Plants that buy or make compressed air and dry gases want to know how much each line uses, so that they can bill it and find leaks. They need a thermal mass flow meter with its own flanged measuring section, which goes into the line in place of an existing spool. It shows flow and total on the spot, and sends them out by 4-20 mA, pulse and RS-485.

The meter hangs in crowded, damp plant rooms. It must be readable from whichever side people can stand. Settings are changed without opening it, and the electrician who wires it must not uncover the electronics. The sensor is cleaned and recalibrated about yearly on a vented line, with the section left in place. A flameproof version is planned with the same head.

| Subject | Target or limit |
|---|---|
| Line | DIN 2633 DN 32 PN 16 flanges, 475 mm face to face |
| Gas | air, nitrogen, argon, carbon dioxide; -20 to 180 °C |
| Pressure | 16 bar up to 100 °C, 15 bar at 180 °C; 24 bar test |
| Flow | up to 240 m³/h of air, at standard conditions |
| Surroundings | -20 to 70 °C, IP67 |
| Room for the head, without cable | 210 mm above the pipe's axis; turns within a 100 mm radius |
| Turning the head | at least 150° each way |
| Knocks on the head | 200 N sideways; 6 N·m of twist without turning |
| Supply | 24 V DC, at most 6 W |
| Cable entries | M20 x 1.5, for two cables or more |
| Enclosure joints | lengths to IEC 60079-1: threads 5 turns and 8 mm, cemented joints 10 mm |
| Mass | at most 7 kg |
| Volume and cost | 3,000 a year; factory cost under 450 euros |

## Design

### What the line and the room demand

Pressure is mild for a steel pipe. The harder demands are a sensor that returns to the same place after each cleaning, a head that survives knocks on a slender support, and electronics that stay cool above gas at 180 °C.

The section is a 42.4 mm stainless 316 pipe with a 36 mm bore. At the 24 bar test its hoop stress is 2.4 x 36 / (2 x 3.2) = 13.5 MPa. I keep the bore full size. At 240 m³/h the gas runs at 0.0667 / 0.00102 = 65 m/s, counted at standard conditions. Necking down to 25 mm would double that and more than quadruple the pressure loss.

The probe stands 275 mm from the inlet and 200 mm from the outlet. That gives 7.6 bores of straight pipe ahead of it, against 6.6 if it stood in the middle.

### One probe, two sensors

One platinum resistor is heated and the other reads the gas temperature. Two separate branches would need two sockets, welds and seals, so both sit in one 12.5 mm probe. Each is in its own 2.3 mm stainless sheath, with the resistor's middle 0.5 mm above the level of the pipe's axis.

The reference stands upstream and to one side. The sheaths are 5.66 - 2.3 = 3.4 mm apart, and the reference's wake passes beside the heater. Two legs of the tip guard them and reach 1.5 mm past their ends. Tip, legs and sheaths block about a fifth of the bore.

The heater leads carry up to 0.35 A. A linear regulator would draw that from 24 V, which is 8.4 W and over the limit, so a step-down converter feeds the heater.

### Getting the probe out and back the same way

A probe welded in can't be cleaned. A clamping ring on a smooth stem would let the fitter set the wrong depth or angle. Withdrawal under pressure needs a valve, and the height limit leaves only 23 mm for one.

So a collar on the stem lands metal to metal on the branch socket, which sets the depth. A 3 mm pin in the collar enters a hole in the socket, which sets the angle. The pin stands 8.2 mm proud, so off its hole the nut's thread is still 0.7 mm short of the socket's.

A 2 mm FKM O-ring, squeezed 20 %, seals in a 16 mm bore. Pressure pushes the probe out with 1.6 x 201 mm² = 322 N. The M30 x 1.5 union nut at 30 N·m clamps with about 30 / (0.2 x 0.03) = 5 kN.

If a sheath leaks, 12 mm of epoxy round the wires is the second barrier. A wider collar in the resin keys it against the pressure.

With the probe away, a line put back to work would blow gas into the room through the open branch at up to 16 bar. So every meter carries a branch plug. It has the stem's seat, collar and O-ring but no bore, and a second union nut holds it. At 24 bar the gas pushes on it with 2.4 x 201 = 482 N, a tenth of the nut's clamp.

A loose plug would be lost within the year. This one waits on a blind parking socket, welded to the outside of the pipe 80 mm downstream of the probe. It ends 60 mm from the pipe's axis, inside the flanges' 70 mm radius. Its O-ring sits on the hot section all year, so a new one goes on before each use.

### Holding the head up, and keeping it cool

The housing's neck starts 91.6 mm above the pipe's axis. A stout neck would carry knocks better but also more heat, so the socket narrows to 18 mm outside and 13 mm inside. A push of 200 N at the head's top acts 163 mm above its weakest section: 32.6 N·m / 417 mm³ = 78 MPa. I take the hot steel's yield as roughly 150 MPa.

### A barrel lying across the pipe

Wiring and electronics get separate compartments, back to back, with a 3 mm wall between them. The head is 137.5 mm long. Stood on end it would reach 91.6 + 137.5 = 229 mm, which is too high. Lying down with the 44 mm neck at one end it would still reach 137 - 22 = 115 mm from the axis, which is too wide. With the neck near its middle it sweeps 83 mm and its top is at 187 mm.

The head turns on an M20 x 1 neck thread. A dog-point screw in the adapter runs in a cast track and meets a rib after 165° each way, so the probe wires can't be wound up. An M4 screw locks the head.

### Joints long enough for the flameproof version

Both covers engage 8.5 mm of 1.5 mm thread, which is 5.7 turns. The top entry has the least thread of the three, 8.2 mm. The neck keeps over 9 mm at both ends of its swivel. Wires cross the dividing wall through 12 mm of epoxy.

The 66 x 5 mm toughened glass goes in from behind, so pressure inside pushes it onto its ledge. The cement path is 8 mm across its face and 5 mm along its edge.

Push buttons would put three more joints in the cover. Instead, infrared sensors see a finger through the glass. The bezel's face lies 0.6 mm behind the glass, with a rib across each port to part emitter from detector.

### Processes for 3,000 a year

- **Head and covers:** die-cast aluminium A380, then machined and powder coated. The cost aim and the mass limit both speak against a stainless head. Casting asks for draft, even walls, slides for the entries and neck, and stock on threads and seats.
- **Flanges:** forged, turned and drilled. From solid bar, about two thirds would become chips.
- **Sockets, stem, branch plug, tip, sheaths, union nuts and adapter:** turned from stainless bar, with thread reliefs and lead-ins for the O-rings. Wetted steel is passivated after welding.
- **Bezel:** injection moulded in PC-ABS, with draft and no undercut.
- **Bought:** resistors, display, glass, gland, plugs, O-rings, screws, key pin and spacers.

### Order of assembly

1. Weld the flanges and both sockets to the pipe, and pressure test it with the branch plug in place. Then park the plug.
2. Press and weld the sheaths into the tip, then cement in the resistors.
3. Press the key pin into the stem and slip on the nut. Weld on the adapter, then the tip. Pot the wires, fit the O-rings and seat the probe.
4. Pot the wires through the housing's wall. Screw the housing onto the neck, and fit the stop and neck screws.
5. Fit the terminal board, main board, spacers, and then the display board with its bezel.
6. Fit the gland and plugs. Cement the glass and screw its ring home.
7. Screw on both covers, lock them and calibrate.

### Check against the brief

- **Line:** met; DN 32 PN 16 flanges, 475 mm.
- **Gas:** materials suit the four gases and the range; the seal at both temperature ends is to be tested.
- **Pressure:** stresses are low. At 150 MPa, 24 bar needs 2.4 x 36 / (2 x 150) = 0.3 mm of the 3.2 mm wall, and the spare steel beside the 23 mm branch hole more than replaces what the hole takes. The 24 bar test is still to be done, on the probe and the branch plug too.
- **Flow:** to be tested in calibration.
- **Surroundings:** to be tested, and the weakest point. With hot gas and 70 °C around it, the head may run 14 K warmer, at 84 °C, and some parts are rated to 85 °C. That is almost no margin for an estimate. Before release the heat from the neck and the boards must be worked out; if the margin stays this thin, the head needs parts rated above 85 °C or a longer neck. Every opening has a seal, but IP67 is unproven.
- **Room:** met in service; 187.5 mm high at the top of its swivel, 83 mm radius. Missed at the yearly cleaning: the socket ends 49 mm above the axis and the tip 6 mm below it, so the probe must rise 55 mm and the head reaches 242 mm. Can the buyer keep 245 mm free for that?
- **Turning:** met; 165° each way.
- **Knocks:** 78 MPa at the socket's waist; the welds and cast neck are to be tested. Holding 6 N·m by the neck screw alone takes 6 / (0.15 x 0.019) = 2.1 kN, also to be tested.
- **Supply:** about 5 W at 24 V by estimate; to be tested.
- **Entries:** met; three M20 x 1.5, one with a gland and two plugged.
- **Display and outputs:** the screen is drawn, and wires for 4-20 mA, pulse and RS-485 run to the terminal board; their working is to be tested.
- **Enclosure joints:** lengths met as drawn, at least 8.2 mm and 5.4 turns, and 12 mm cemented. The top entry has only 0.2 mm to spare, and its roof is as cast: the casting tolerance must fit into that, or the roof must be made thicker. Nothing is type-tested, and a hazardous area needs certified glands and plugs.
- **Mass:** about 6 kg by estimate, of which flanges and pipe are 4.6 kg; to be weighed.
- **Cost:** not costed; the parts and work must be priced against the 450 euros before release. The cast head, forged flanges and bar-turned probe serve it.

Two trade-offs remain. The line must be vented to lift the probe, and again to put it back in place of the branch plug. The plug, its nut and its parking socket add to the cost, and the meter can't be released until the plug passes the 24 bar test. The 50 mm sight opening also trims the extreme corners of the 42 x 32 mm screen window, so the screen's layout must leave them empty.

design.py (build123d, millimetres) builds the pieces and their assembly, and ends with product, the parts list, where each made piece names the folder of its shop programs. Its other words: bodies: what moves as one, the first standing still; joins: how the copies of a body hold; joints: a tree, each at 0 in the pose drawn; after: joints that move first; holds_by: the pair that keeps a setting, or hand, or load; stops: copies that meet at the end of a range; cables: drawn only; order: each copy with the way it comes from, and how far; show: about six seconds of the product at work; stands: false if it is held, hung or bolted down; mounted: what a wall, door or bench holds; along: threaded on before the wire is fixed; in_place: wound, tied or threaded where it sits; yearly: how many are made in a year; spec: the ratings, loads, sizes and flows of such a product; harnesses: wires and cables with their ends, holds and runs, cut to length. Part 1 of 2:

FILE: design.py
"""Inline thermal mass flow meter with a flanged measuring section, DN 32 PN 16."""
from math import atan2, cos, degrees, radians, sin, tan

from build123d import *


# Measuring section. Flanges to DIN 2633, DN 32 PN 16, for M16 bolts.
INLET, OUTLET = -275, 200
PIPE_D, PIPE_BORE = 42.4, 36
FLANGE_D, FLANGE_T, FLANGE_L = 140, 16, 40
RAISED_D, RAISED_H = 78, 2
HUB_D, HUB_END, HUB_R = 56, 6, 6
BOLT_CIRCLE, BOLT_HOLE = 100, 18
BEAD_W, BEAD_R, EDGE = 4, 4.5, 0.5
PIPE_FROM, PIPE_TO = INLET + FLANGE_L, OUTLET - FLANGE_L
AXIS_Z = FLANGE_D / 2
PARK_X = 80  # the branch plug waits here, clear of the flange's bolts

# Probe. Heights count from the pipe's axis.
PITCH = 1.5
SOCKET_D, FOOT_D, FOOT_Z, FOOT_TOP, FOOT_R = 18, 23, 19.5, 24, 8
MARK_D, MARK_Z = 3, 32
NUT_AF, NUT_FOOT, NUT_TOP, NUT_BORE = 36, 40, 56, 22
SHANK_D, SEAM_Z = 21, 60
HEX_AF, HEX_D, HEX_FOOT = 24, 27, 64
NECK_D, DISC_FOOT, DISC_TOP = 44, 84, 91
UNION_M, SOCKET_FOOT, SOCKET_HEAD, SOCKET_TOP, SOCKET_BORE = 30, 13, 41.5, 49, 13
UNION_L = SOCKET_TOP - SOCKET_HEAD
SEAT_D, SEAT_L, SEAL_Z = 16, 6, 45.5
COLLAR_D, COLLAR_TOP, RELIEF_D = 28, 53, 30.5
KEY_D, KEY_R, KEY_HOLE, KEY_L, KEY_OUT = 3, 11.5, 3.3, 12, 8.2  # off its key the nut can't reach its thread
STEM_D, STEM_BORE, STEM_FOOT, LEAD_BORE, PILOT_L = 12.5, 9.5, 13, 7, 4
TIP_END, FORK_W, FORK_TOP, FLOOR_TOP = -6, 9.5, 11.5, 15
SHEATH_D, SHEATH_HOLE, SHEATH_BORE, SHEATH_MOUTH, SHEATH_L, SHEATH_BORE_L = 2.3, 2.28, 1.6, 1.8, 19.5, 18.5
HEATED, REFERENCE = SENSORS = [(2, -2), (-2, 2)]  # the reference stands upstream, and its wake misses the heater
RESISTOR_D, RESISTOR_L, RESISTOR_Z = 1.5, 8, FLOOR_TOP - SHEATH_BORE_L  # on the pipe's axis, clear of the stem
LEG_D, LEG_PITCH = 0.5, 0.75
NECK_M, NECK_PITCH, NECK_GAP, SPIGOT_D, SPIGOT_TOP, NECK_SEAL_Z = 20, 1, 0.6, 21, 108.5, 95
STOP_AT, STOP_M, STOP_L, DOG_D, DOG_L, LOCK_R, LOCK_TURN = (0, 15.2), 6, 10, 4, 3, 19, 30
NECK_LOCK = (LOCK_R * cos(radians(LOCK_TURN)), LOCK_R * sin(radians(LOCK_TURN)))
POT_D, POT_L, POT_KEY_D, POT_KEY, BUNG_T, LEADS_D = 12, 12, 14, (4, 7), 3, 2.4
POT_FOOT = SPIGOT_TOP - POT_L
CORD, GROOVE_W, GROOVE_H, PLAY = 2, 2.7, 1.6, 0.06  # O-rings squeezed 20 %; those of the head are greased, like its threads
LEAD_IN, LEAD_IN_L = 1.4, 1.9  # 20 degrees, opening clear of the ring

# Flameproof joints to IEC 60079-1: threads engage 5 turns and 8 mm or more, cemented joints are over 10 long.
# Head. The barrel's axis is y, the neck's is z. It stands swivelled by HEAD_TURN.
HEAD_Z, HEAD_TURN = 145, -15
SWIVEL = 165  # each way, until the stop screw meets the rib in the neck
DRAFT, CORE_DRAFT, STOCK = 1, 1.2, 0.6
BARREL_D, FRONT_Y, BLOCK_FRONT, BLOCK_BACK = 83, -30, -1.5, 27
TAIL_D, TAIL_Y, TAIL_Z, REAR_Y = 63.5, 27.8, 3, 53
NECK_END = DISC_TOP + NECK_GAP - HEAD_Z
TRACK_IN, TRACK_OUT, TRACK_ROOF, STOP_RIB, NECK_SEAL_L, NECK_TAP_L = 25.4, 35.4, 82, 3.7, 6.5, 20.5
ENTRY_M, ENTRY_Y, ENTRY_Z, ENTRY_SEAT, ENTRY_SPOT = 20, 13, 28.5, 40.8, 24.5  # M20 x 1.5 to EN 60423
TOP_Y, TOP_SEAT = 40, 35.5
ENTRIES = [((ENTRY_SEAT, ENTRY_Y, ENTRY_Z), (1, 0, 0)), ((-ENTRY_SEAT, ENTRY_Y, ENTRY_Z), (-1, 0, 0)), ((0, TOP_Y, TOP_SEAT), (0, 0, 1))]
EJECTOR_D, EJECTOR_AT = 8, 35
EAR_X, EAR_W, EAR_FOOT = 29, 9, -46
LUG_W, LUG_Y, LUG_FOOT, LUG_CLEAR = 9, -36, -50, 85
ENTRY_CORE, ENTRY_L, ENTRY_DRILL_L, TOP_WALL = 18, 12, 15, 8.2
ROOM_D, WALL_FRONT, WALL_BACK, REAR_ROOM_D = 74, 21.5, 24.5, 52.5
DUCT_FRONT, DUCT_FOOT, POCKET_FOOT, FEED, FEED_D = -0.5, 17, 18.5, (9, -4), 7
WELL_L, WELL_WALL, WELL_DRAFT = BUNG_T + POT_L, 2.5, 2
DIMPLE_D, DIMPLE_X, DIMPLE_Y, DIMPLE_Z = 9, 33, 24, 19
FRONT_M, FRONT_SEAL_D, FRONT_SEAL_L, FRONT_THREAD_L = 76, 77, 5, 14
REAR_M, REAR_SEAL_D, LAND_D, LAND_L, REAR_SPIGOT_L = 58, 59, 58.8, 5, 18
POSTS = [(x, z) for x in (-17, 17) for z in (-22.5, 22.5)]
POST_D, POST_RIB, POST_Y, SPACER_L = 7, 3, -12.4, 25
REAR_POSTS, REAR_POST_Y = [(-19.5, TAIL_Z), (19.5, TAIL_Z)], 41
EARTH_IN, EARTH_OUT, EARTH_POST, EARTH_SPOT = (0, REAR_POST_Y, -16), (EAR_X - 0.5, 0, -40.5), 8.5, 10
TAP_L, TAP_DRILL_L, EARTH_TAP_L, EARTH_DRILL_L, NECK_BORE_L = 7.5, 9.5, 7, 8.5, 23

# Covers. Heights count from the face that meets the housing.
RIM_D, RIM_H, GRIP_D, COVER_H, GRIP_DRAFT = 84, 4, 82, 24, 3
RIM_R = 0.8
FLUTES, FLUTE_R, FLUTE_DEPTH = 72, 2.5, 0.4
SIGHT_D, COVER_WALL = 50, 3
CROWN, CROWN_H = (52, 60, 67, 78), 6
NOTCH_FOOT, NOTCH_TOP, NOTCH_TURN = 13, 22, 57
REAR_RIM_D, REAR_RIM_H, REAR_GRIP_D, REAR_COVER_H, REAR_FLUTES = 66, 5.5, 65, 24, 56
SKIRT_L, SKIRT_BORE, RELIEF_W, FRONT_SEAL_AT = 14.5, 69.4, 3, -3
GLASS_D, GLASS_T, GLASS_ROOM, BED = 66, 5, 67, 0.3  # spacer beads in the cement set its bed
RING_M, RING_PITCH, RING_T, RING_BORE, RING_SLOT, RING_RELIEF = 69, 0.75, 4, 63, (4, 1), 1.1
LOCK_AT, LOCK_L = 2.5, 4
PLATE, PLATE_R = (40, 24, 0.5), 2
LEDGE = COVER_H - COVER_WALL
GLASS_AT = LEDGE - BED - GLASS_T
RING_SEAT = GLASS_AT - BED  # the ring bottoms on this shoulder, and doesn't load the glass
RING_THREAD = (RING_SEAT - RING_T - EDGE, RING_SEAT - RING_RELIEF)

# Gland, plugs and cable.
FITTING_D, FITTING_AF, PLUG_H, GLAND_D, GLAND_H, CABLE_D = 24, 22, 4, 19, 17, 3.9
FITTING_L, PLUG_SOCKET, WASHER_T, GASKET_T, GASKET_SET = 10, (10, 6), 0.5, 1, 0.8

# Electronics.
SCREEN, KEYS, KEY_PORT = (42, 32), [(x, -20.5) for x in (-8.5, 0, 8.5)], 3.2
BOARD_D, BOARD_T, BOARD_HOLE, BOARD_NOTCH = 65, 1.6, 3.2, (16, 6)
TERMINAL_D, TERMINAL_FOOT, TERMINAL_TOP = 49, -14, 10
DISPLAY, DISPLAY_TAPE, DISPLAY_PLAY = (48, 34.6, 2.6), (8, 30, 0.5), 0.15
BEZEL_D, BEZEL_H, BEZEL_WALL, BEZEL_WELL, RIB_W, RIB_FOOT = 62, 4.5, 1.2, 6.4, 0.8, 2.2  # its face lies 0.6 behind the glass
BEZEL_POSTS = [POSTS[0], POSTS[3]]
DISPLAY_Y = POST_Y - BOARD_T - SPACER_L
PANEL_PLUG_Z = 16.5
PROBE_NETS = "HEATER SHUNT HOT_LO HOT_HI GAS_HI GAS_LO REF EXCITE".split()
SUPPLY_NETS = "VIN GND LOOP RS485_A RS485_B PULSE".split()
DISPLAY_NETS = "+5V GND +3V3 SCAN LCD_RST LCD_DC LCD_CS SCK MOSI KEY1 KEY2 KEY3".split()

UP = (Align.CENTER, Align.CENTER, Align.MIN)
DOWN = (Align.CENTER, Align.CENTER, Align.MAX)


def lean(length, angle=DRAFT):
    return abs(length) * tan(radians(angle))


def turned(points, mode=Mode.ADD, axis=Axis.Z):
    """Revolves an outline of (diameter, height) in the open part; a third number is the radius of a clockwise arc to that point."""
    with BuildSketch(Plane.XZ if axis == Axis.Z else Plane.XY) as outline:
        with BuildLine():
            for (d0, h0, *_), (d, h, *radius) in zip(points, [*points[1:], points[0]]):
                (RadiusArc if radius else Line)((d0 / 2, h0), (d / 2, h), *radius)
        make_face()
    return revolve(outline.sketch, axis, mode=mode)


def rod(d, start, end, mode=Mode.ADD, axis=Axis.Z):
    return turned([(0, start), (d, start), (d, end), (0, end)], mode, axis)


def groove(d, middle, width):
    """Cuts an outside groove down to d."""
    a, b = middle - width / 2, middle + width / 2
    turned([(d, a), (d + 6, a), (d + 6, b), (d, b)], Mode.SUBTRACT)


def drilled(at, along, d, depth, thread=None, thread_l=TAP_L):
    """Cuts a drilled hole with its point, and the thread in it."""
    mouth = [(thread, 0), (thread, thread_l), (d, thread_l)] if thread else [(d, 0)]
    tool = turned([(0, 0), *mouth, (d, depth), (0, depth + 0.3 * d)], Mode.PRIVATE)
    add(Plane(at, z_dir=along) * tool, mode=Mode.SUBTRACT)


def across(y, z=0):
    """The plane across the barrel at y, facing the front."""
    return Plane((0, y, z), x_dir=(1, 0, 0), z_dir=(0, -1, 0))


def behind(y, z=0):
    """The same plane, facing the rear."""
    return Plane((0, y, z), x_dir=(-1, 0, 0), z_dir=(0, 1, 0))


def make_flange():
    with BuildPart() as flange:
        # The weld end is square, as EN 1092-1 has it for this stainless wall; its lip is the filler of the bead.
        turned([(PIPE_BORE, 0), (RAISED_D - 2, 0), (RAISED_D, 1), (RAISED_D, RAISED_H), (FLANGE_D, RAISED_H), (FLANGE_D, FLANGE_T),
                (HUB_D, FLANGE_T), (PIPE_D, FLANGE_L - HUB_END), (PIPE_D, FLANGE_L - BEAD_W), (PIPE_D, FLANGE_L, -BEAD_R), (PIPE_BORE, FLANGE_L)])
        rims = lambda d: flange.edges().filter_by(GeomType.CIRCLE).filter_by(lambda e: abs(2 * e.radius - d) < 0.01)
        fillet(rims(HUB_D), HUB_R)
        chamfer(rims(FLANGE_D), EDGE)
        with PolarLocations(BOLT_CIRCLE / 2, 4, 45):
            Hole(BOLT_HOLE / 2)
    return flange.part


def make_pipe():
    with BuildPart() as pipe:
        with BuildSketch(Plane.YZ.offset(PIPE_FROM)):
            Circle(PIPE_D / 2)
            Circle(PIPE_BORE / 2, mode=Mode.SUBTRACT)
        extrude(amount=PIPE_TO - PIPE_FROM)
        rod(FOOT_D + PLAY, 0, PIPE_D, Mode.SUBTRACT)
    return pipe.part


SOCKET_OUTSIDE = [(FOOT_D, SOCKET_FOOT), (FOOT_D, FOOT_Z), (SOCKET_D, FOOT_TOP, -FOOT_R), (SOCKET_D, NUT_FOOT), (UNION_M - 2, SOCKET_HEAD - 1),
                  (UNION_M, SOCKET_HEAD), (UNION_M, SOCKET_TOP - 1), (UNION_M - 2, SOCKET_TOP)]
SEAT_FOOT = SOCKET_TOP - SEAT_L
SOCKET_SEAT = [(SEAT_D + LEAD_IN, SOCKET_TOP), (SEAT_D, SOCKET_TOP - LEAD_IN_L), (SEAT_D, SEAT_FOOT),
               (SOCKET_BORE, SEAT_FOOT - lean((SEAT_D - SOCKET_BORE) / 2, 60))]  # the cone gathers the probe's tip


def make_socket():
    with BuildPart() as socket:
        turned([(SOCKET_BORE, SOCKET_FOOT), *SOCKET_OUTSIDE, *SOCKET_SEAT])
        # The foot is let into the pipe, rests on the welding mandrel flush with the bore, and is welded through the wall
        Cylinder(PIPE_BORE / 2, UNION_M, rotation=(0, 90, 0), mode=Mode.SUBTRACT)
        drilled((0, -KEY_R, SOCKET_TOP), (0, 0, -1), KEY_HOLE, SOCKET_TOP - NUT_FOOT)
        # A spot marks the side of the key.
        with Locations(Plane((0, -SOCKET_D / 2, MARK_Z), z_dir=(0, 1, 0))):
            Cone(MARK_D / 2, 0, 0.3 * MARK_D, align=UP, mode=Mode.SUBTRACT)
    return socket.part


def make_parking_socket():
    """A blind copy of the socket's head, welded on the outside of the pipe. The branch plug waits in it."""
    with BuildPart() as parking:
        turned([(0, SOCKET_FOOT), (SOCKET_D, SOCKET_FOOT), *SOCKET_OUTSIDE[3:], *SOCKET_SEAT, (0, SOCKET_SEAT[-1][1])])
        Cylinder(PIPE_D / 2, UNION_M, rotation=(0, 90, 0), mode=Mode.SUBTRACT)
    return parking.part


STEM_BELOW = [(STEM_D, STEM_FOOT), (STEM_D, SEAT_FOOT), (SEAT_D - 1, SEAT_FOOT), (SEAT_D - PLAY, SEAT_FOOT + EDGE), (SEAT_D - PLAY, SOCKET_TOP),
              (COLLAR_D, SOCKET_TOP)]
STEM_ABOVE = [(COLLAR_D, COLLAR_TOP), (SHANK_D, COLLAR_TOP), (SHANK_D, SEAM_Z - 0.3), (SHANK_D - 0.6, SEAM_Z), (POT_D - PLAY, SEAM_Z),
              (POT_D - PLAY, SEAM_Z + PILOT_L - EDGE), (POT_D - 1, SEAM_Z + PILOT_L)]


def make_stem():
    with BuildPart() as stem:
        turned([(STEM_BORE, STEM_FOOT), *STEM_BELOW, *STEM_ABOVE, (STEM_BORE, SEAM_Z + PILOT_L)])
        groove(SEAT_D - 2 * GROOVE_H, SEAL_Z, GROOVE_W)
        drilled((0, -KEY_R, SOCKET_TOP), (0, 0, 1), KEY_D, COLLAR_TOP - SOCKET_TOP)
    return stem.part


def make_branch_plug():
    """Closes the branch while the probe is away. It seats and seals as the stem does, and its shank is the grip."""
    with BuildPart() as plug:
        turned([(0, SEAT_FOOT), *STEM_BELOW[2:], *STEM_ABOVE[:4], (0, SEAM_Z)])
        groove(SEAT_D - 2 * GROOVE_H, SEAL_Z, GROOVE_W)
    return plug.part


TIP_OUTSIDE, TIP_PILOT = [(STEM_D - 1, TIP_END), (STEM_D, TIP_END + 1), (STEM_D, STEM_FOOT)], STEM_BORE - 0.1


def make_tip():
    """The stem's end plug. Sheaths are welded and resistors cemented at its flat, open back before it goes on the stem."""
    with BuildPart() as tip:
        turned([(0, TIP_END), *TIP_OUTSIDE, (TIP_PILOT, STEM_FOOT), (TIP_PILOT, FLOOR_TOP), (0, FLOOR_TOP)])
        # The gas passes between two legs, which guard the sheaths.
        with Locations((0, 0, FORK_TOP)):
            Box(STEM_D + 1, FORK_W, FORK_TOP - TIP_END, align=DOWN, mode=Mode.SUBTRACT)
        with Locations(*SENSORS):
            Hole(SHEATH_HOLE / 2)
    return tip.part


def make_sheath():
    with BuildPart() as sheath:
        rod(SHEATH_D, -SHEATH_L, 0)
        drilled((0, 0, 0), (0, 0, -1), SHEATH_BORE, SHEATH_BORE_L)
        turned([(0, 0), (SHEATH_MOUTH, 0), (0, -SHEATH_MOUTH / 2)], Mode.SUBTRACT)
    return sheath.part


NUT_CORNER = (NUT_AF - 1, NUT_AF + 7, lean(4, 30))


def make_union_nut():
    small, large, drop = NUT_CORNER
    with BuildPart() as nut:
        with BuildSketch(Plane.XY.offset(NUT_FOOT)):
            RegularPolygon(NUT_AF / 2, 6, major_radius=False)
        extrude(amount=NUT_TOP - NUT_FOOT)
        turned([(RELIEF_D, NUT_FOOT), (small, NUT_FOOT), (large, NUT_FOOT + drop), (large, NUT_TOP - drop), (small, NUT_TOP),
                (NUT_BORE, NUT_TOP), (NUT_BORE, COLLAR_TOP), (RELIEF_D, COLLAR_TOP), (RELIEF_D, SOCKET_TOP), (UNION_M, SOCKET_TOP),
                (UNION_M, SOCKET_HEAD), (RELIEF_D, SOCKET_HEAD)], Mode.INTERSECT)
    return nut.part


ADAPTER_BELOW = [(SHANK_D - 0.6, SEAM_Z), (SHANK_D, SEAM_Z + 0.3), (SHANK_D, HEX_FOOT), (HEX_AF, HEX_FOOT), (HEX_D, HEX_FOOT + 1),
                 (HEX_D, DISC_FOOT), (NECK_D - 1, DISC_FOOT), (NECK_D, DISC_FOOT + EDGE)]
ADAPTER_ABOVE = [(NECK_D, DISC_TOP), (SPIGOT_D - 0.1, DISC_TOP), (SPIGOT_D - 0.1, NECK_SEAL_Z), (NECK_M, NECK_SEAL_Z), (NECK_M, SPIGOT_TOP - 0.7),
                 (NECK_M - 1.4, SPIGOT_TOP)]


def resin(foot, mode=Mode.ADD):
    """The probe's potting, with a collar that keys it against the line's pressure."""
    rod(POT_D, foot, foot + POT_L, mode)
    rod(POT_KEY_D, *[foot + h for h in POT_KEY], mode)


def make_adapter():
    with BuildPart() as adapter:
        turned([(LEAD_BORE, SEAM_Z), *ADAPTER_BELOW, *ADAPTER_ABOVE, (LEAD_BORE, SPIGOT_TOP)])
        rod(POT_D, SEAM_Z, SEAM_Z + PILOT_L + EDGE, Mode.SUBTRACT)
        rod(POT_D, POT_FOOT - BUNG_T, POT_FOOT, Mode.SUBTRACT)
        resin(POT_FOOT, Mode.SUBTRACT)
        groove(SPIGOT_D - 2 * GROOVE_H, NECK_SEAL_Z, RELIEF_W)
        with BuildSketch(Plane.XY.offset(HEX_FOOT)):
            Circle(NECK_D / 2)
            RegularPolygon(HEX_AF / 2, 6, major_radius=False, mode=Mode.SUBTRACT)
        extrude(amount=DISC_FOOT - HEX_FOOT, mode=Mode.SUBTRACT)
        for place, d in ((STOP_AT, STOP_M), (NECK_LOCK, 4)):
            with Locations((*place, DISC_TOP)):
                Hole(d / 2, DISC_TOP - DISC_FOOT)
    return adapter.part


def posts(places, top, floor, centre_z=0, d=POST_D):
    """Takes screw posts out of a core, each tied to the barrel by a rib."""
    with BuildSketch(across(top)) as tops:
        with Locations(*[Location((x, z), degrees(atan2(z - centre_z, x))) for x, z in places]):
            Circle(d / 2)
            Rectangle(10, POST_RIB, align=(Align.MIN, Align.CENTER))
    extrude(tops.sketch, top - floor, taper=-CORE_DRAFT, mode=Mode.SUBTRACT)


def front_core():
    """The electronics compartment, less the cable duct that crosses its top."""
    depth = WALL_FRONT - FRONT_Y + STOCK
    with BuildPart() as core:
        with Locations(behind(FRONT_Y - STOCK)):
            Cone(ROOM_D / 2, ROOM_D / 2 - lean(depth, CORE_DRAFT), depth, rotation=(0, 0, 90), align=UP)
        fillet(core.edges().sort_by(Axis.Y)[-1], 1.5)
        with BuildSketch(Plane.YZ):
            Polygon((DUCT_FRONT, ROOM_D), (DUCT_FRONT, DUCT_FOOT), (WALL_FRONT, DUCT_FOOT - 1), (WALL_FRONT, ROOM_D), align=None)
            fillet(vertices().sort_by_distance((DUCT_FRONT, DUCT_FOOT))[0], 10)
        extrude(amount=ROOM_D, both=True, mode=Mode.SUBTRACT)
        posts(POSTS, POST_Y, WALL_FRONT)
        # A well on the dividing wall takes the feedthrough's bung and resin.
        mouth = POT_D / 2 + lean(WELL_L, WELL_DRAFT)
        with Locations(across(WALL_FRONT)), Locations(FEED):
            Cone(mouth + WELL_WALL + lean(WELL_L, WELL_DRAFT), mouth + WELL_WALL, WELL_L, align=UP, mode=Mode.SUBTRACT)
            Cone(POT_D / 2, mouth, WELL_L, align=UP)
    return core.part


def rear_core():
    """The terminal compartment, and the pocket that leads from it to the cable duct."""
    end = REAR_Y + REAR_SPIGOT_L + STOCK
    floor = REAR_ROOM_D / 2 - lean(end - WALL_BACK, CORE_DRAFT)
    with BuildPart() as core:
        with Locations(across(end, TAIL_Z)):
            Cone(REAR_ROOM_D / 2, floor, end - WALL_BACK, rotation=(0, 0, 90), align=UP)
        fillet(core.edges().sort_by(Axis.Y)[0], 0.8)
        with BuildSketch(across(WALL_BACK, TAIL_Z)):
            Circle(floor - 1)
            split(bisect_by=Plane.ZX.offset(POCKET_FOOT - TAIL_Z))
            fillet(vertices(), 2)
        extrude(amount=WALL_BACK - ENTRY_Y, taper=CORE_DRAFT)
        # A flat roof gives the top entry its length of thread.
        roof = TOP_SEAT - TOP_WALL
        with BuildSketch(Plane.YZ):
            Polygon((ENTRY_Y, roof - lean(REAR_Y - ENTRY_Y)), (REAR_Y, roof), (REAR_Y + TOP_WALL, TOP_SEAT), (ENTRY_Y, TOP_SEAT), align=None)
        extrude(amount=ENTRY_M, both=True, mode=Mode.SUBTRACT)
        posts(REAR_POSTS, REAR_POST_Y, WALL_BACK, TAIL_Z)
        posts([EARTH_IN[::2]], EARTH_IN[1], WALL_BACK, TAIL_Z, EARTH_POST)
    return core.part


def neck_core():
    """The neck's bore, and round it the stop screw's track, which one rib crosses."""
    foot, end, top = NECK_END - 2, NECK_END - STOCK, NECK_END + NECK_BORE_L
    side = lean(top - end, WELL_DRAFT)
    with BuildPart() as core:
        turned([(TRACK_IN, end), (TRACK_OUT, end), (TRACK_OUT - 2 * side, top), (TRACK_IN + 2 * side, top)])
        Cylinder(TRACK_ROOF / 2, NECK_D, rotation=(90, 0, 0), mode=Mode.SUBTRACT)  # it ends on the barrel's wall
        with BuildSketch(Plane.XZ):
            Polygon((-STOP_RIB / 2, end), (STOP_RIB / 2, end), (STOP_RIB / 2 + side, top), (-STOP_RIB / 2 - side, top), align=None)
        extrude(amount=TRACK_OUT, mode=Mode.SUBTRACT)
        turned([(0, foot), (TRACK_OUT + 0.1, foot), (TRACK_OUT, end), (SPIGOT_D - STOCK, end), (ENTRY_CORE + 0.4, NECK_END + NECK_SEAL_L),
                (ENTRY_CORE - 0.6, top), (0, top)])
    return core.part


def side_cores():
    """The pins that core the three entries and the neck, by the way they draw."""
    def pin(at, way, d, length, draft=DRAFT):
        return Solid.make_cone(d / 2, d / 2 - lean(length, draft), length, Plane(at, z_dir=way))
    return {"+X": pin((BARREL_D / 2, ENTRY_Y, ENTRY_Z), (-1, 0, 0), ENTRY_CORE, BARREL_D / 2),
            "-X": pin((-BARREL_D / 2, ENTRY_Y, ENTRY_Z), (1, 0, 0), ENTRY_CORE, BARREL_D / 2),
            "+Z": pin((0, TOP_Y, TOP_SEAT + 1), (0, 0, -1), ENTRY_CORE, 12, 2 * DRAFT),
            "-Z": neck_core()}


def housing_casting():
    cores = [front_core(), rear_core(), *side_cores().values()]
    mouth, shoulder, end = FRONT_Y - STOCK, REAR_Y + STOCK, REAR_Y + REAR_SPIGOT_L + STOCK
    with BuildPart() as casting:
        # Entry block: square above, round below, drafted both ways from the parting at y = 0.
        with BuildSketch(across(0)) as block:
            Circle(BARREL_D / 2)
            Rectangle(BARREL_D, BARREL_D / 2, align=(Align.CENTER, Align.MIN))
            fillet(vertices().group_by(Axis.Y)[-1], 1)
        extrude(amount=-BLOCK_FRONT, taper=DRAFT)
        extrude(block.sketch, -BLOCK_BACK, taper=DRAFT)
        turned([(0, mouth), (BARREL_D - 1.5, mouth), (BARREL_D - 0.5, BLOCK_FRONT), (0, BLOCK_FRONT)], axis=Axis.Y)
        # The barrel narrows to the tail, which ends in the rear cover's spigot.
        with BuildSketch(across(BLOCK_BACK)):
            Circle(BARREL_D / 2 - 0.8)
        with BuildSketch(across(TAIL_Y, TAIL_Z)):
            Circle(TAIL_D / 2)
        loft()
        with Locations(across(shoulder, TAIL_Z)):
            Cone(TAIL_D / 2 - lean(shoulder - TAIL_Y), TAIL_D / 2, shoulder - TAIL_Y, align=UP)
            Cone(REAR_M / 2 + STOCK, LAND_D / 2 + STOCK, end - shoulder, align=DOWN)
        turned([(0, NECK_END - 3 * STOCK), (NECK_D, NECK_END - STOCK), (NECK_D, -NECK_D / 2), (0, -NECK_D / 2)])
        # Ears beside the neck; the right one takes the earth screw.
        with BuildSketch(across(0)), Locations((0, EAR_FOOT)):
            RectangleRounded(2 * EAR_X, 25, 3, align=(Align.CENTER, Align.MIN))
        ears = extrude(amount=EAR_W / 2, both=True, taper=2, mode=Mode.PRIVATE).solid()
        add(ears.fillet(1.5, [e for e in ears.edges() if abs(e.center().Y) > EAR_W / 2 - 0.1]))
        # Lug for the front cover's lock screw.
        with BuildSketch(across(0)), Locations((0, LUG_FOOT)):
            RectangleRounded(LUG_W, 12, 2, align=(Align.CENTER, Align.MIN))
        extrude(amount=-LUG_Y, taper=DRAFT)
        turned([(0, LUG_Y), (LUG_CLEAR + 0.6, LUG_Y), (LUG_CLEAR, mouth), (0, mouth)], Mode.SUBTRACT, Axis.Y)
        # Pad of the top entry.
        with BuildSketch(across(BLOCK_BACK)), Locations((0, TOP_SEAT + STOCK)):
            RectangleRounded(ENTRY_SPOT + 2, 10, 1, align=(Align.CENTER, Align.MAX))
        extrude(amount=BLOCK_BACK - REAR_Y + 0.2, taper=DRAFT)
        with Locations(across(BLOCK_FRONT)), Locations((-EJECTOR_AT, EJECTOR_AT), (EJECTOR_AT, EJECTOR_AT)):
            Cylinder(EJECTOR_D / 2, 0.6, mode=Mode.SUBTRACT)
        # Two dimples keep the block's rear corners from being thick.
        with Locations(behind(DIMPLE_Y, DIMPLE_Z)), Locations((-DIMPLE_X, 0), (DIMPLE_X, 0)):
            Cone(DIMPLE_D / 2, DIMPLE_D / 2 + 1, 6, align=UP, mode=Mode.SUBTRACT)
        for core in cores:
            add(core, mode=Mode.SUBTRACT)
    return casting.part


# Turned outlines as (diameter, depth from the face that the cover meets).
FRONT_MOUTH = [(FRONT_SEAL_D + LEAD_IN, 0), (FRONT_SEAL_D, LEAD_IN_L), (FRONT_SEAL_D, FRONT_SEAL_L), (FRONT_M, FRONT_SEAL_L)]
REAR_SPIGOT = [(REAR_M - 2, REAR_SPIGOT_L), (REAR_M, REAR_SPIGOT_L - 1), (REAR_M, LAND_L), (LAND_D, LAND_L), (LAND_D, 0)]
FRONT_LOCK = (0, FRONT_Y - LOCK_AT, LUG_FOOT)


def make_housing():
    casting = housing_casting()
    with BuildPart() as housing:
        add(casting)
        relief = FRONT_THREAD_L + RELIEF_W
        front = turned([(0, -STOCK), (LUG_CLEAR, -STOCK), (LUG_CLEAR, 0), *FRONT_MOUTH, (FRONT_M, FRONT_THREAD_L),
                        (FRONT_M + 0.4, FRONT_THREAD_L), (FRONT_M + 0.4, relief), (0, relief)], Mode.PRIVATE)
        add(behind(FRONT_Y) * front, mode=Mode.SUBTRACT)
        root, far = REAR_SEAL_D - 2 * GROOVE_H, REAR_SPIGOT_L + 1
        rear = turned([(0, far), (0, REAR_SPIGOT_L), *REAR_SPIGOT[:2], (REAR_M, LAND_L + RELIEF_W), (root, LAND_L + RELIEF_W),
                       (root, LAND_L), *REAR_SPIGOT[3:], (BARREL_D, 0), (BARREL_D, far)], Mode.PRIVATE)
        add(behind(REAR_Y, TAIL_Z) * rear, mode=Mode.SUBTRACT)
        turned([(0, NECK_END - 1), (NECK_D + 1, NECK_END - 1), (NECK_D + 1, NECK_END), (SPIGOT_D + LEAD_IN, NECK_END),
                (SPIGOT_D, NECK_END + lean(LEAD_IN / 2, 60)), (SPIGOT_D, NECK_END + NECK_SEAL_L), (0, NECK_END + NECK_SEAL_L)], Mode.SUBTRACT)
        drilled((0, 0, NECK_END), (0, 0, 1), NECK_M - NECK_PITCH, NECK_BORE_L, NECK_M, NECK_TAP_L)
        for at, way in ENTRIES:
            with Locations(Plane(at, z_dir=way)):
                Cylinder(ENTRY_SPOT / 2, 6, align=UP, mode=Mode.SUBTRACT)
            drilled(at, -Vector(way), ENTRY_M - PITCH, ENTRY_DRILL_L, ENTRY_M, ENTRY_L)
        for x, z in POSTS:
            drilled((x, POST_Y, z), (0, 1, 0), 2.5, TAP_DRILL_L, 3)
        for x, z in REAR_POSTS:
            drilled((x, REAR_POST_Y, z), (0, -1, 0), 2.5, TAP_DRILL_L, 3)
        with Locations(Plane(EARTH_OUT, z_dir=(1, 0, 0))):
            Cylinder(EARTH_SPOT / 2, 1, align=UP, mode=Mode.SUBTRACT)
        drilled(EARTH_OUT, (-1, 0, 0), 3.3, EARTH_DRILL_L, 4, EARTH_TAP_L)
        drilled(EARTH_IN, (0, -1, 0), 3.3, TAP_DRILL_L, 4)
        drilled((FEED[0], WALL_BACK, FEED[1]), (0, -1, 0), FEED_D, WALL_BACK - WALL_FRONT + 1)
        drilled(FRONT_LOCK, (0, 0, 1), 2.5, TAP_DRILL_L, 3, TAP_L + 1)
    return housing.part


def grip(rim_d, rim_h, d, height, draft, count):
    """A cover's rounded rim and fluted grip."""
    edge = rim_d - 2 * lean(rim_h - RIM_R, 2)
    turned([(0, 0), (rim_d, 0), (edge, rim_h - RIM_R), (d, rim_h, -1.2 * RIM_R), (d - 2 * lean(height - rim_h, draft), height), (0, height)])
    with PolarLocations(d / 2 + FLUTE_R - FLUTE_DEPTH, count), Locations(Location((0, 0, rim_h + 1), (0, -draft, 0))):
        Cylinder(FLUTE_R, height - rim_h, align=UP, mode=Mode.SUBTRACT)


SKIRT = [(FRONT_M - 2, -SKIRT_L), (FRONT_M, 1 - SKIRT_L), (FRONT_M, FRONT_SEAL_AT), (FRONT_SEAL_D - 0.2, FRONT_SEAL_AT), (FRONT_SEAL_D - 0.2, 0)]
SIGHT = [(SIGHT_D, LEDGE), (SIGHT_D, LEDGE + 1), (CROWN[0] - 0.2, COVER_H)]  # it opens outward, for the finger


def make_front_cover():
    with BuildPart() as cover:
        # Two crossing notches, which take a bar, leave four lugs.
        turned([(d, COVER_H + h) for d, h in zip(CROWN, (0, CROWN_H, CROWN_H, 0))])
        for turn in (NOTCH_TURN, NOTCH_TURN + 90):
            with BuildSketch(Plane.XZ.rotated((0, 0, turn))):
                Polygon((-NOTCH_FOOT / 2, COVER_H), (NOTCH_FOOT / 2, COVER_H), (NOTCH_TOP / 2, COVER_H + CROWN_H),
                        (-NOTCH_TOP / 2, COVER_H + CROWN_H), align=None)
            extrude(amount=RIM_D, both=True, mode=Mode.SUBTRACT)
        grip(RIM_D, RIM_H, GRIP_D, COVER_H, GRIP_DRAFT, FLUTES)
        turned([(0, -SKIRT_L), *SKIRT, (0, 0)])
        groove(FRONT_SEAL_D - 2 * GROOVE_H, FRONT_SEAL_AT, RELIEF_W)
        start, end = RING_THREAD
        for d, low, high in ((SKIRT_BORE, -SKIRT_L, start), (RING_M, start, end), (RING_M + 0.4, end, RING_SEAT), (GLASS_ROOM, end, LEDGE)):
            rod(d, low, high, Mode.SUBTRACT)
        turned([(0, LEDGE), *SIGHT, (0, COVER_H)], Mode.SUBTRACT)
    return cover.part


# The mouth, with the lock screw's hole, passes clear over the O-ring.
REAR_MOUTH = [(REAR_SEAL_D + LEAD_IN, 0), (REAR_SEAL_D + LEAD_IN, LAND_L + EDGE - LEAD_IN_L), (REAR_SEAL_D, LAND_L + EDGE),
              (REAR_SEAL_D, LAND_L + RELIEF_W), (REAR_M, LAND_L + RELIEF_W + EDGE)]


def make_rear_cover():
    with BuildPart() as cover:
        grip(REAR_RIM_D, REAR_RIM_H, REAR_GRIP_D, REAR_COVER_H, 1.5, REAR_FLUTES)
        turned([(0, 0), *REAR_MOUTH, (REAR_M, REAR_SPIGOT_L), (0, REAR_SPIGOT_L)], Mode.SUBTRACT)
        rod(REAR_M + 0.4, REAR_SPIGOT_L - 1, REAR_SPIGOT_L - 1 + RELIEF_W, Mode.SUBTRACT)
        floor = REAR_COVER_H - COVER_WALL
        turned([(0, floor - 1), (REAR_M - 3, floor - 1), (REAR_M - 5, floor), (0, floor)], Mode.SUBTRACT)
        drilled((0, -REAR_RIM_D / 2, LOCK_AT), (0, 1, 0), 2.5, TAP_DRILL_L, 3)
    return cover.part


RING_OUTSIDE = [(RING_M - 0.6, 0), (RING_M, 0.3), (RING_M, RING_T)]


def make_window_ring():
    with BuildPart() as ring:
        turned([(RING_BORE, 0), *RING_OUTSIDE, (RING_BORE, RING_T)])
        with Locations((0, 0, RING_T)):  # for a blade key
            Box(RING_M + 1, *RING_SLOT, align=DOWN, mode=Mode.SUBTRACT)
    return ring.part


def disc(d, height, bore=0):
    with BuildPart() as part:
        turned([(bore, 0), (d, 0), (d, height), (bore, height)])
    return part.part


def make_window_cement():
    with BuildPart() as cement:  # it beds the glass on the ledge, round its edge and under the ring
        turned([(RING_BORE, -BED), (GLASS_ROOM, -BED), (GLASS_ROOM, GLASS_T + BED), (SIGHT_D, GLASS_T + BED), (SIGHT_D, GLASS_T),
                (GLASS_D, GLASS_T), (GLASS_D, 0), (RING_BORE, 0)])
    return cement.part


def make_bung():
    with BuildPart() as bung:  # wedged in its well and tight round the wires, it is the resin's floor
        Cone(POT_D / 2 - 0.1, POT_D / 2 + 0.3, BUNG_T, align=UP)
        Hole(LEADS_D / 2)
    return bung.part


def make_lead_potting():
    with BuildPart() as potting:
        resin(0)
        Hole(LEADS_D / 2)
    return potting.part


def make_wall_potting():
    with BuildPart() as potting:
        Cone(*[POT_D / 2 + lean(h, WELL_DRAFT) for h in (BUNG_T, WELL_L)], POT_L, align=UP)
        Hole(LEADS_D / 2)
    return potting.part


def make_rating_plate():
    with BuildPart() as plate:
        with BuildSketch():
            RectangleRounded(*PLATE[:2], PLATE_R)
        extrude(amount=PLATE[2])
    return plate.part


def bay(post, width):
    """A drafted notch from a post outward."""
    with BuildPart() as notch:
        with BuildSketch():
            SlotCenterPoint(1.2 * Vector(post), post, width)
        extrude(amount=BEZEL_H, taper=-DRAFT)
    return notch.part


def make_bezel():
    under = BEZEL_H - BEZEL_WALL
    with BuildPart() as bezel:
        outside = Cone(BEZEL_D / 2, BEZEL_D / 2 - lean(BEZEL_H), BEZEL_H, align=UP)
        Cone(BEZEL_D / 2 - BEZEL_WALL, BEZEL_D / 2 - BEZEL_WALL - lean(under), under, align=UP, mode=Mode.SUBTRACT)
        with Locations(*POSTS):
            Cone(BEZEL_WELL / 2 + BEZEL_WALL, BEZEL_WELL / 2 + BEZEL_WALL + 0.1, under, align=UP)
        add(outside, mode=Mode.INTERSECT)
        # Four bays clear the screws' heads; two have floors, which hold the bezel.
        for post in POSTS:
            add(Pos(0, 0, BEZEL_WALL * (post in BEZEL_POSTS)) * bay(post, BEZEL_WELL), mode=Mode.SUBTRACT)
        with Locations(*BEZEL_POSTS):
            Hole(BOARD_HOLE / 2 + 0.1)
        # Four ribs locate the display, and a tube shades each key.
        x, y = (side / 2 + DISPLAY_PLAY for side in DISPLAY[:2])
        with BuildSketch(Plane.XY.offset(RIB_FOOT)):
            with Locations(Location((x, 0), 0), Location((0, y), 90), Location((-x, 0), 180), Location((0, -y), 270)):
                Rectangle(RIB_W, 24, align=(Align.MIN, Align.CENTER))
            with Locations(*KEYS):
                Circle(KEY_PORT / 2 + 1)
        extrude(amount=under - RIB_FOOT)
        # A rib across each port parts emitter from detector, and stops the glint of the glass.
        with BuildSketch(), Locations(*KEYS):
            Circle(KEY_PORT / 2)
            Rectangle(RIB_W, KEY_PORT, mode=Mode.SUBTRACT)
        extrude(amount=BEZEL_H, mode=Mode.SUBTRACT)
        with BuildSketch(Plane.XY.offset(under)):
            Rectangle(*SCREEN)
        extrude(amount=BEZEL_WALL, taper=-3, mode=Mode.SUBTRACT)
    return bezel.part


def board(d, holes, cuts=()):
    """A round board, less rectangles (x, y, width, height)."""
    with BuildPart() as part:
        with BuildSketch():
            Circle(d / 2)
            for x, y, width, height in cuts:
                with Locations((x, y)):
                    RectangleRounded(width, height, 2, mode=Mode.SUBTRACT)
            with Locations(*holes):
                Circle(BOARD_HOLE / 2, mode=Mode.SUBTRACT)
        extrude(amount=BOARD_T)
    return part.part


def make_main_board():
    wide, deep = BOARD_NOTCH  # the wires come forward through the notches
    return board(BOARD_D, POSTS, [(0, -BOARD_D / 2, wide, 2 * deep), (BOARD_D / 2, 0, 2 * deep, wide)])


def make_display_board():
    return board(BOARD_D, POSTS)


def make_terminal_board():
    flats = [(0, y, 2 * TERMINAL_D, 20) for y in (TERMINAL_TOP + 10, TERMINAL_FOOT - 10)]
    return board(TERMINAL_D, [(x, z - TAIL_Z) for x, z in REAR_POSTS], flats)


# Bought parts.
def fitting_base(height):
    rod(FITTING_D, 0, height)
    with BuildSketch(Plane.XY.offset(1)) as flats:
        Circle(FITTING_D)
        RegularPolygon(FITTING_AF / 2, 6, major_radius=False, mode=Mode.SUBTRACT)
    extrude(flats.sketch, height, mode=Mode.SUBTRACT)
    rod(ENTRY_M, -FITTING_L, 0)


def make_plug():
    with BuildPart() as plug:
        fitting_base(PLUG_H)
    return plug.part


def make_top_plug():
    with BuildPart() as plug:
        rod(FITTING_D, 0, PLUG_H)
        fillet(plug.edges().sort_by(Axis.Z)[-1], 2)
        rod(ENTRY_M, -FITTING_L, 0)
        with BuildSketch(Plane.XY.offset(PLUG_H)):  # a key reaches where the entry block leaves no room for a spanner
            RegularPolygon(PLUG_SOCKET[0] / 2, 6, major_radius=False)
        extrude(amount=-PLUG_SOCKET[1], mode=Mode.SUBTRACT)
    return plug.part


def make_gland():
    with BuildPart() as gland:
        fitting_base(3)
        turned([(0, 3), (GLAND_D - 3, 3), (GLAND_D - 3, 5), (GLAND_D, 5), (GLAND_D, GLAND_H), (0, GLAND_H)])
        fillet(gland.edges().sort_by(Axis.Z)[-1], 3.5)
        with BuildSketch(Plane.XY.offset(6)):
            RegularPolygon(GLAND_D / 2 + 0.1, 6, major_radius=False)
        extrude(amount=4)
        for turn in (-10, 0, 10):  # the nut's corners are knurled
            with Locations((0, 0, 6)), PolarLocations(GLAND_D / 2 + 1.4, 6, turn):
                Box(2, 0.7, 4, align=UP, mode=Mode.SUBTRACT)
        Hole(CABLE_D / 2)
    return gland.part


def make_display():
    with BuildPart() as display:  # its tail folds between two strips of foam tape
        with GridLocations(DISPLAY[0] - 2 * DISPLAY_TAPE[0], 0, 2, 1):
            Box(*DISPLAY_TAPE, align=UP)
        with Locations((0, 0, DISPLAY_TAPE[2])):
            Box(*DISPLAY, align=UP)
    return display.part


def make_resistor():
    with BuildPart() as resistor:
        rod(RESISTOR_D, 0, RESISTOR_L)
        with GridLocations(LEG_PITCH, 0, 2, 1):  # its sleeved legs reach the sheath's mouth
            Cylinder(LEG_D / 2, SHEATH_BORE_L, align=UP)
    return resistor.part


def make_spacer():
    with BuildPart() as spacer:
        with BuildSketch():
            RegularPolygon(5.5 / 2, 6, major_radius=False)
        extrude(amount=SPACER_L)
        rod(3, -8, 0)
        rod(3, SPACER_L - 8, SPACER_L, Mode.SUBTRACT)
    return spacer.part


def pan_screw(d, length, head, height):
    with BuildPart() as screw:
        turned([(0, -length), (d, -length), (d, 0), (head, 0), (head, 0.45 * height), (0.6 * head, height), (0, height)])
        with Locations((0, 0, height)):
            for turn in (0, 90):
                Box(0.55 * head, 0.2 * d, height, rotation=(0, 0, turn), mode=Mode.SUBTRACT)
    return screw.part


def set_screw(d, length, dog=False):
    with BuildPart() as screw:
        rod(d, DOG_L * dog - length, 0)
        chamfer(screw.edges().sort_by(Axis.Z)[0], 0.12 * d)
        if dog:
            rod(DOG_D, -length, 0)
        with BuildSketch():
            RegularPolygon(d / 4, 6, major_radius=False)
        extrude(amount=-0.39 * length, mode=Mode.SUBTRACT)
    return screw.part


def make_key_pin():
    with BuildPart() as pin:
        rod(KEY_D + 0.08, 0, KEY_L)
        chamfer(pin.edges().filter_by(GeomType.CIRCLE), KEY_D / 10)
    return pin.part


def o_ring(bore):
    return Torus((bore + 0.5 + CORD) / 2, CORD / 2)  # stretched a little in its groove

# Places.
PIPE = Pos(0, 0, AXIS_Z)
PARK = PIPE * Location((PARK_X, 0, 0), (90, 0, 0))  # it faces the front
NECK = PIPE * Rot(0, 0, HEAD_TURN)
HEAD = NECK * Pos(0, 0, HEAD_Z)
FRONT, REAR = HEAD * across(FRONT_Y).location, HEAD * behind(REAR_Y, TAIL_Z).location
MAIN, PANEL = HEAD * across(POST_Y).location, HEAD * across(DISPLAY_Y).location
TERMINALS = HEAD * behind(REAR_POST_Y, TAIL_Z).location
WELL = HEAD * across(WALL_FRONT).location * Pos(*FEED)
SEATS = [HEAD * Plane(at, x_dir=(0, 1, 0), z_dir=way).location for at, way in ENTRIES]
EARTHS = [HEAD * Plane(at, z_dir=way).location for at, way in ((EARTH_IN, (0, 1, 0)), (EARTH_OUT, (1, 0, 0)))]
SQUASH = (GASKET_T - GASKET_SET) / 2

if __name__ == "__main__":
    flange, sheath, bung, spacer = make_flange(), make_sheath(), make_bung(), make_spacer()
    resistor, entry_seal, washer = make_resistor(), disc(FITTING_D, GASKET_T, ENTRY_M), disc(8, WASHER_T, 4.3)
    m3, m4 = pan_screw(3, 8, 5.6, 2.4), pan_screw(4, 6, 8, 3.1)
    assembly = Compound(children=[
        PIPE * make_pipe(),  # Pipe-1
        PIPE * Location((INLET, 0, 0), (0, 90, 0)) * flange,  # Flange-1
        PIPE * Location((OUTLET, 0, 0), (0, -90, 0)) * flange,  # Flange-2
        PIPE * make_socket(),  # Branch socket-1
        PARK * make_parking_socket(),  # Parking socket-1
        PIPE * Pos(0, -KEY_R, SOCKET_TOP - KEY_OUT) * make_key_pin(),  # Key pin-1
        PIPE * make_stem(),  # Probe stem-1
        PIPE * make_tip(),  # Probe tip-1
        PIPE * Pos(0, 0, SEAL_Z) * o_ring(12.5),  # Process O-ring-1
        *[PIPE * Pos(x, y, FLOOR_TOP) * sheath for x, y in SENSORS],  # Sheath
        PIPE * Pos(*HEATED, RESISTOR_Z) * resistor,  # Heated resistor-1
        PIPE * Pos(*REFERENCE, RESISTOR_Z) * resistor,  # Reference resistor-1
        PIPE * make_union_nut(),  # Union nut-1
        PARK * make_branch_plug(),  # Branch plug-1
        PARK * Pos(0, 0, SEAL_Z) * o_ring(12.5),  # Process O-ring-2
        PARK * make_union_nut(),  # Union nut-2
        NECK * make_adapter(),  # Neck adapter-1
        NECK * Location((*STOP_AT, DISC_FOOT), (180, 0, 0)) * set_screw(STOP_M, STOP_L, dog=True),  # Stop screw-1
        NECK * Location((*NECK_LOCK, DISC_TOP + NECK_GAP - 8), (180, 0, 0)) * set_screw(4, 8),  # Neck screw-1
        NECK * Pos(0, 0, NECK_SEAL_Z) * o_ring(17),  # Neck O-ring-1
        *[place * bung for place in (NECK * Pos(0, 0, POT_FOOT - BUNG_T), WELL)],  # Bung
        NECK * Pos(0, 0, POT_FOOT) * make_lead_potting(),  # Lead potting-1
        HEAD * make_housing(),  # Housing-1
        WELL * Pos(0, 0, BUNG_T) * make_wall_potting(),  # Wall potting-1
        TERMINALS * make_terminal_board(),  # Terminal board-1
        MAIN * make_main_board(),  # Main board-1
        *[MAIN * Pos(x, y, BOARD_T) * spacer for x, y in POSTS],  # Spacer
        PANEL * make_display_board(),  # Display board-1
        PANEL * Pos(0, 0, BOARD_T) * make_display(),  # Display-1
        PANEL * Pos(0, 0, BOARD_T) * make_bezel(),  # Bezel-1
        *[TERMINALS * Pos(x, z - TAIL_Z, BOARD_T) * m3 for x, z in REAR_POSTS],  # Board screw
        *[PANEL * Pos(x, y, BOARD_T) * m3 for x, y in POSTS[1:3]],  # Board screw
        *[PANEL * Pos(x, y, BOARD_T + BEZEL_WALL) * m3 for x, y in BEZEL_POSTS],  # Board screw
        *[place * washer for place in EARTHS],  # Earth washer
        *[place * Pos(0, 0, WASHER_T) * m4 for place in EARTHS],  # Earth screw
        *[seat * Pos(0, 0, -SQUASH) * entry_seal for seat in SEATS],  # Entry seal
        SEATS[0] * Pos(0, 0, GASKET_SET) * make_gland(),  # Cable gland-1
        SEATS[1] * Pos(0, 0, GASKET_SET) * make_plug(),  # Blanking plug-1
        SEATS[2] * Pos(0, 0, GASKET_SET) * make_top_plug(),  # Top plug-1
        FRONT * make_front_cover(),  # Front cover-1
        FRONT * Pos(0, 0, FRONT_SEAL_AT) * o_ring(73),  # Front O-ring-1
        FRONT * Pos(0, 0, GLASS_AT) * make_window_cement(),  # Window cement-1
        FRONT * Pos(0, 0, GLASS_AT) * disc(GLASS_D, GLASS_T),  # Window-1
        FRONT * Location((0, 0, RING_SEAT), (180, 0, 0)) * make_window_ring(),  # Window ring-1
        FRONT * Location((0, -RIM_D / 2 - LOCK_L, LOCK_AT), (90, 0, 0)) * set_screw(3, LOCK_L),  # Cover lock screw-1
        REAR * make_rear_cover(),  # Rear cover-1
        REAR * Pos(0, 0, LAND_L + RELIEF_W / 2) * o_ring(55),  # Rear O-ring-1
        REAR * Location((0, -LAND_D / 2 - LOCK_L, LOCK_AT), (90, 0, 0)) * set_screw(3, LOCK_L),  # Cover lock screw-2
        REAR * Pos(0, 0, REAR_COVER_H) * make_rating_plate(),  # Rating plate-1
    ])


def at(x, y, z):
    """A point of the head in the product's frame."""
    return list((HEAD * Pos(x, y, z)).position)


def way(x, y, z):
    return list(Vector(x, y, z).rotate(Axis.Z, HEAD_TURN))


def thread(male, d, start, end, pitch=PITCH):
    start, end = ([0, 0, p] if isinstance(p, (int, float)) else list(p) for p in (start, end))
    return {"male": male, "d": d, "pitch": pitch, "from": start, "to": end}


def made(folder, material, finish, *threads):
    return {"folder": folder, "material": material, "finish": finish, "threads": list(threads)}


def put(side, travel, *copies):
    return {"put": list(copies), "from": side, "travel": travel}


def screw_joint(name, on, place, axis, pitch, travel, **more):
    return {"name": name, "type": "screw", "on": on, "moves": name, "at": place, "axis": axis, "pitch": pitch, "range": [0, round(360 * travel / pitch)],
            "comes_out": True, **more}


STEEL = "stainless steel 316"
ALLOY, GREEN = "aluminium A380", "#4cc39b paint"
COLOURS = "red black orange yellow green violet".split()
PROBE_WIRES = [("HEATER", "hot.1", "red", 0.35), ("HEATER>HOT_HI", "hot.1", "orange", 0.001), ("SHUNT", "hot.2", "black", 0.35),
               ("SHUNT>HOT_LO", "hot.2", "brown", 0.001), ("EXCITE", "gas.1", "white", 0.001), ("EXCITE>GAS_HI", "gas.1", "yellow", 0.001),
               ("REF", "gas.2", "blue", 0.001), ("REF>GAS_LO", "gas.2", "violet", 0.001)]
FIELD_CORES = [("+24V", 1, "brown", 0.2), ("GND", 2, "white", 0.2), ("RS485_A", 5, "yellow", 0.05), ("RS485_B", 6, "green", 0.05)]
ABOVE, BELOW, FORE, AFT, RIGHT, LEFT = [0, 0, 1], [0, 0, -1], way(0, -1, 0), way(0, 1, 0), way(1, 0, 0), way(-1, 0, 0)

product = {
    "name": "Thermal mass flow meter with flanged measuring section",
    "yearly": 3000,
    "pieces": {
        "Pipe": made("pipe", STEEL, "stainless steel"),
        "Flange": made("flange", STEEL, "stainless steel"),
        "Branch socket": made("socket", STEEL, "stainless steel", thread(True, UNION_M, SOCKET_TOP, SOCKET_HEAD - 1)),
        "Probe stem": made("stem", STEEL, "stainless steel"),
        "Probe tip": made("tip", STEEL, "stainless steel"),
        "Sheath": made("sheath", STEEL, "stainless steel"),
        "Union nut": made("union_nut", STEEL, "stainless steel", thread(False, UNION_M, SOCKET_HEAD, SOCKET_TOP)),
        "Parking socket": made("parking_socket", STEEL, "stainless steel", thread(True, UNION_M, SOCKET_TOP, SOCKET_HEAD - 1)),
        "Branch plug": made("branch_plug", STEEL, "stainless steel"),
        "Neck adapter": made("adapter", STEEL, "stainless steel", thread(True, NECK_M, SPIGOT_TOP, NECK_SEAL_Z + RELIEF_W / 2, NECK_PITCH)),
        "Housing": made("housing", ALLOY, "#e6e4da paint", thread(False, NECK_M, NECK_END + NECK_SEAL_L, NECK_END + NECK_TAP_L, NECK_PITCH),
                        thread(False, FRONT_M, (0, FRONT_Y + FRONT_SEAL_L, 0), (0, FRONT_Y + FRONT_THREAD_L, 0)),
                        thread(True, REAR_M, (0, REAR_Y + REAR_SPIGOT_L, TAIL_Z), (0, REAR_Y + LAND_L + RELIEF_W, TAIL_Z))),
        "Front cover": made("front_cover", ALLOY, GREEN, thread(True, FRONT_M, -SKIRT_L, FRONT_SEAL_AT - RELIEF_W / 2),
                            thread(False, RING_M, *RING_THREAD, RING_PITCH)),
        "Rear cover": made("rear_cover", ALLOY, GREEN, thread(False, REAR_M, REAR_MOUTH[-1][1], REAR_SPIGOT_L - 1)),
        "Window ring": made("window_ring", "mild steel S235", "zinc steel", thread(True, RING_M, 0, RING_T, RING_PITCH)),
        "Window cement": made("window_cement", "silicone", "black rubber"),
        "Bezel": made("bezel", "PC-ABS", "#5c5f66 plastic"),
        "Rating plate": made("rating_plate", STEEL, "stainless steel"),
        "Bung": made("bung", "silicone", "black rubber"),
        "Lead potting": made("lead_potting", "cast epoxy", "black plastic"),
        "Wall potting": made("wall_potting", "cast epoxy", "black plastic"),
        "Main board": made("main_board", "FR4", "green plastic"),
        "Display board": made("display_board", "FR4", "black plastic"),
        "Terminal board": made("terminal_board", "FR4", "green plastic"),
        "Heated resistor": {"bought": "Pt20 wire-wound platinum resistor 1.5 x 8, 9 V 3 W", "material": "alumina", "finish": "white ceramic", "grams": 0.1},
        "Reference resistor": {"bought": "Pt100 wire-wound platinum resistor 1.5 x 8", "material": "alumina", "finish": "white ceramic", "grams": 0.1},
        "Display": {"bought": "2.0 inch TFT display with LED backlight, SPI, 3.3 V 0.2 W, -30 to 85 C", "material": "glass",
                    "finish": "#c4c0c2 plastic", "grams": 8},
        "Window": {"bought": "toughened glass disc 66 x 5", "material": "glass", "finish": "clear", "grams": 43},
        "Cable gland": {"bought": "cable gland M20 x 1.5, IP68, with its sealing insert for cables of 3 to 6", "material": "brass", "finish": "nickel",
                        "grams": 35, "threads": [thread(True, ENTRY_M, 0, -FITTING_L)]},
        "Blanking plug": {"bought": "hexagon blanking plug M20 x 1.5", "material": "brass", "finish": "nickel", "grams": 25,
                          "threads": [thread(True, ENTRY_M, 0, -FITTING_L)]},
        "Top plug": {"bought": "dome-head stopping plug M20 x 1.5 with hexagon socket", "material": "brass", "finish": "nickel", "grams": 35,
                     "threads": [thread(True, ENTRY_M, 0, -FITTING_L)]},
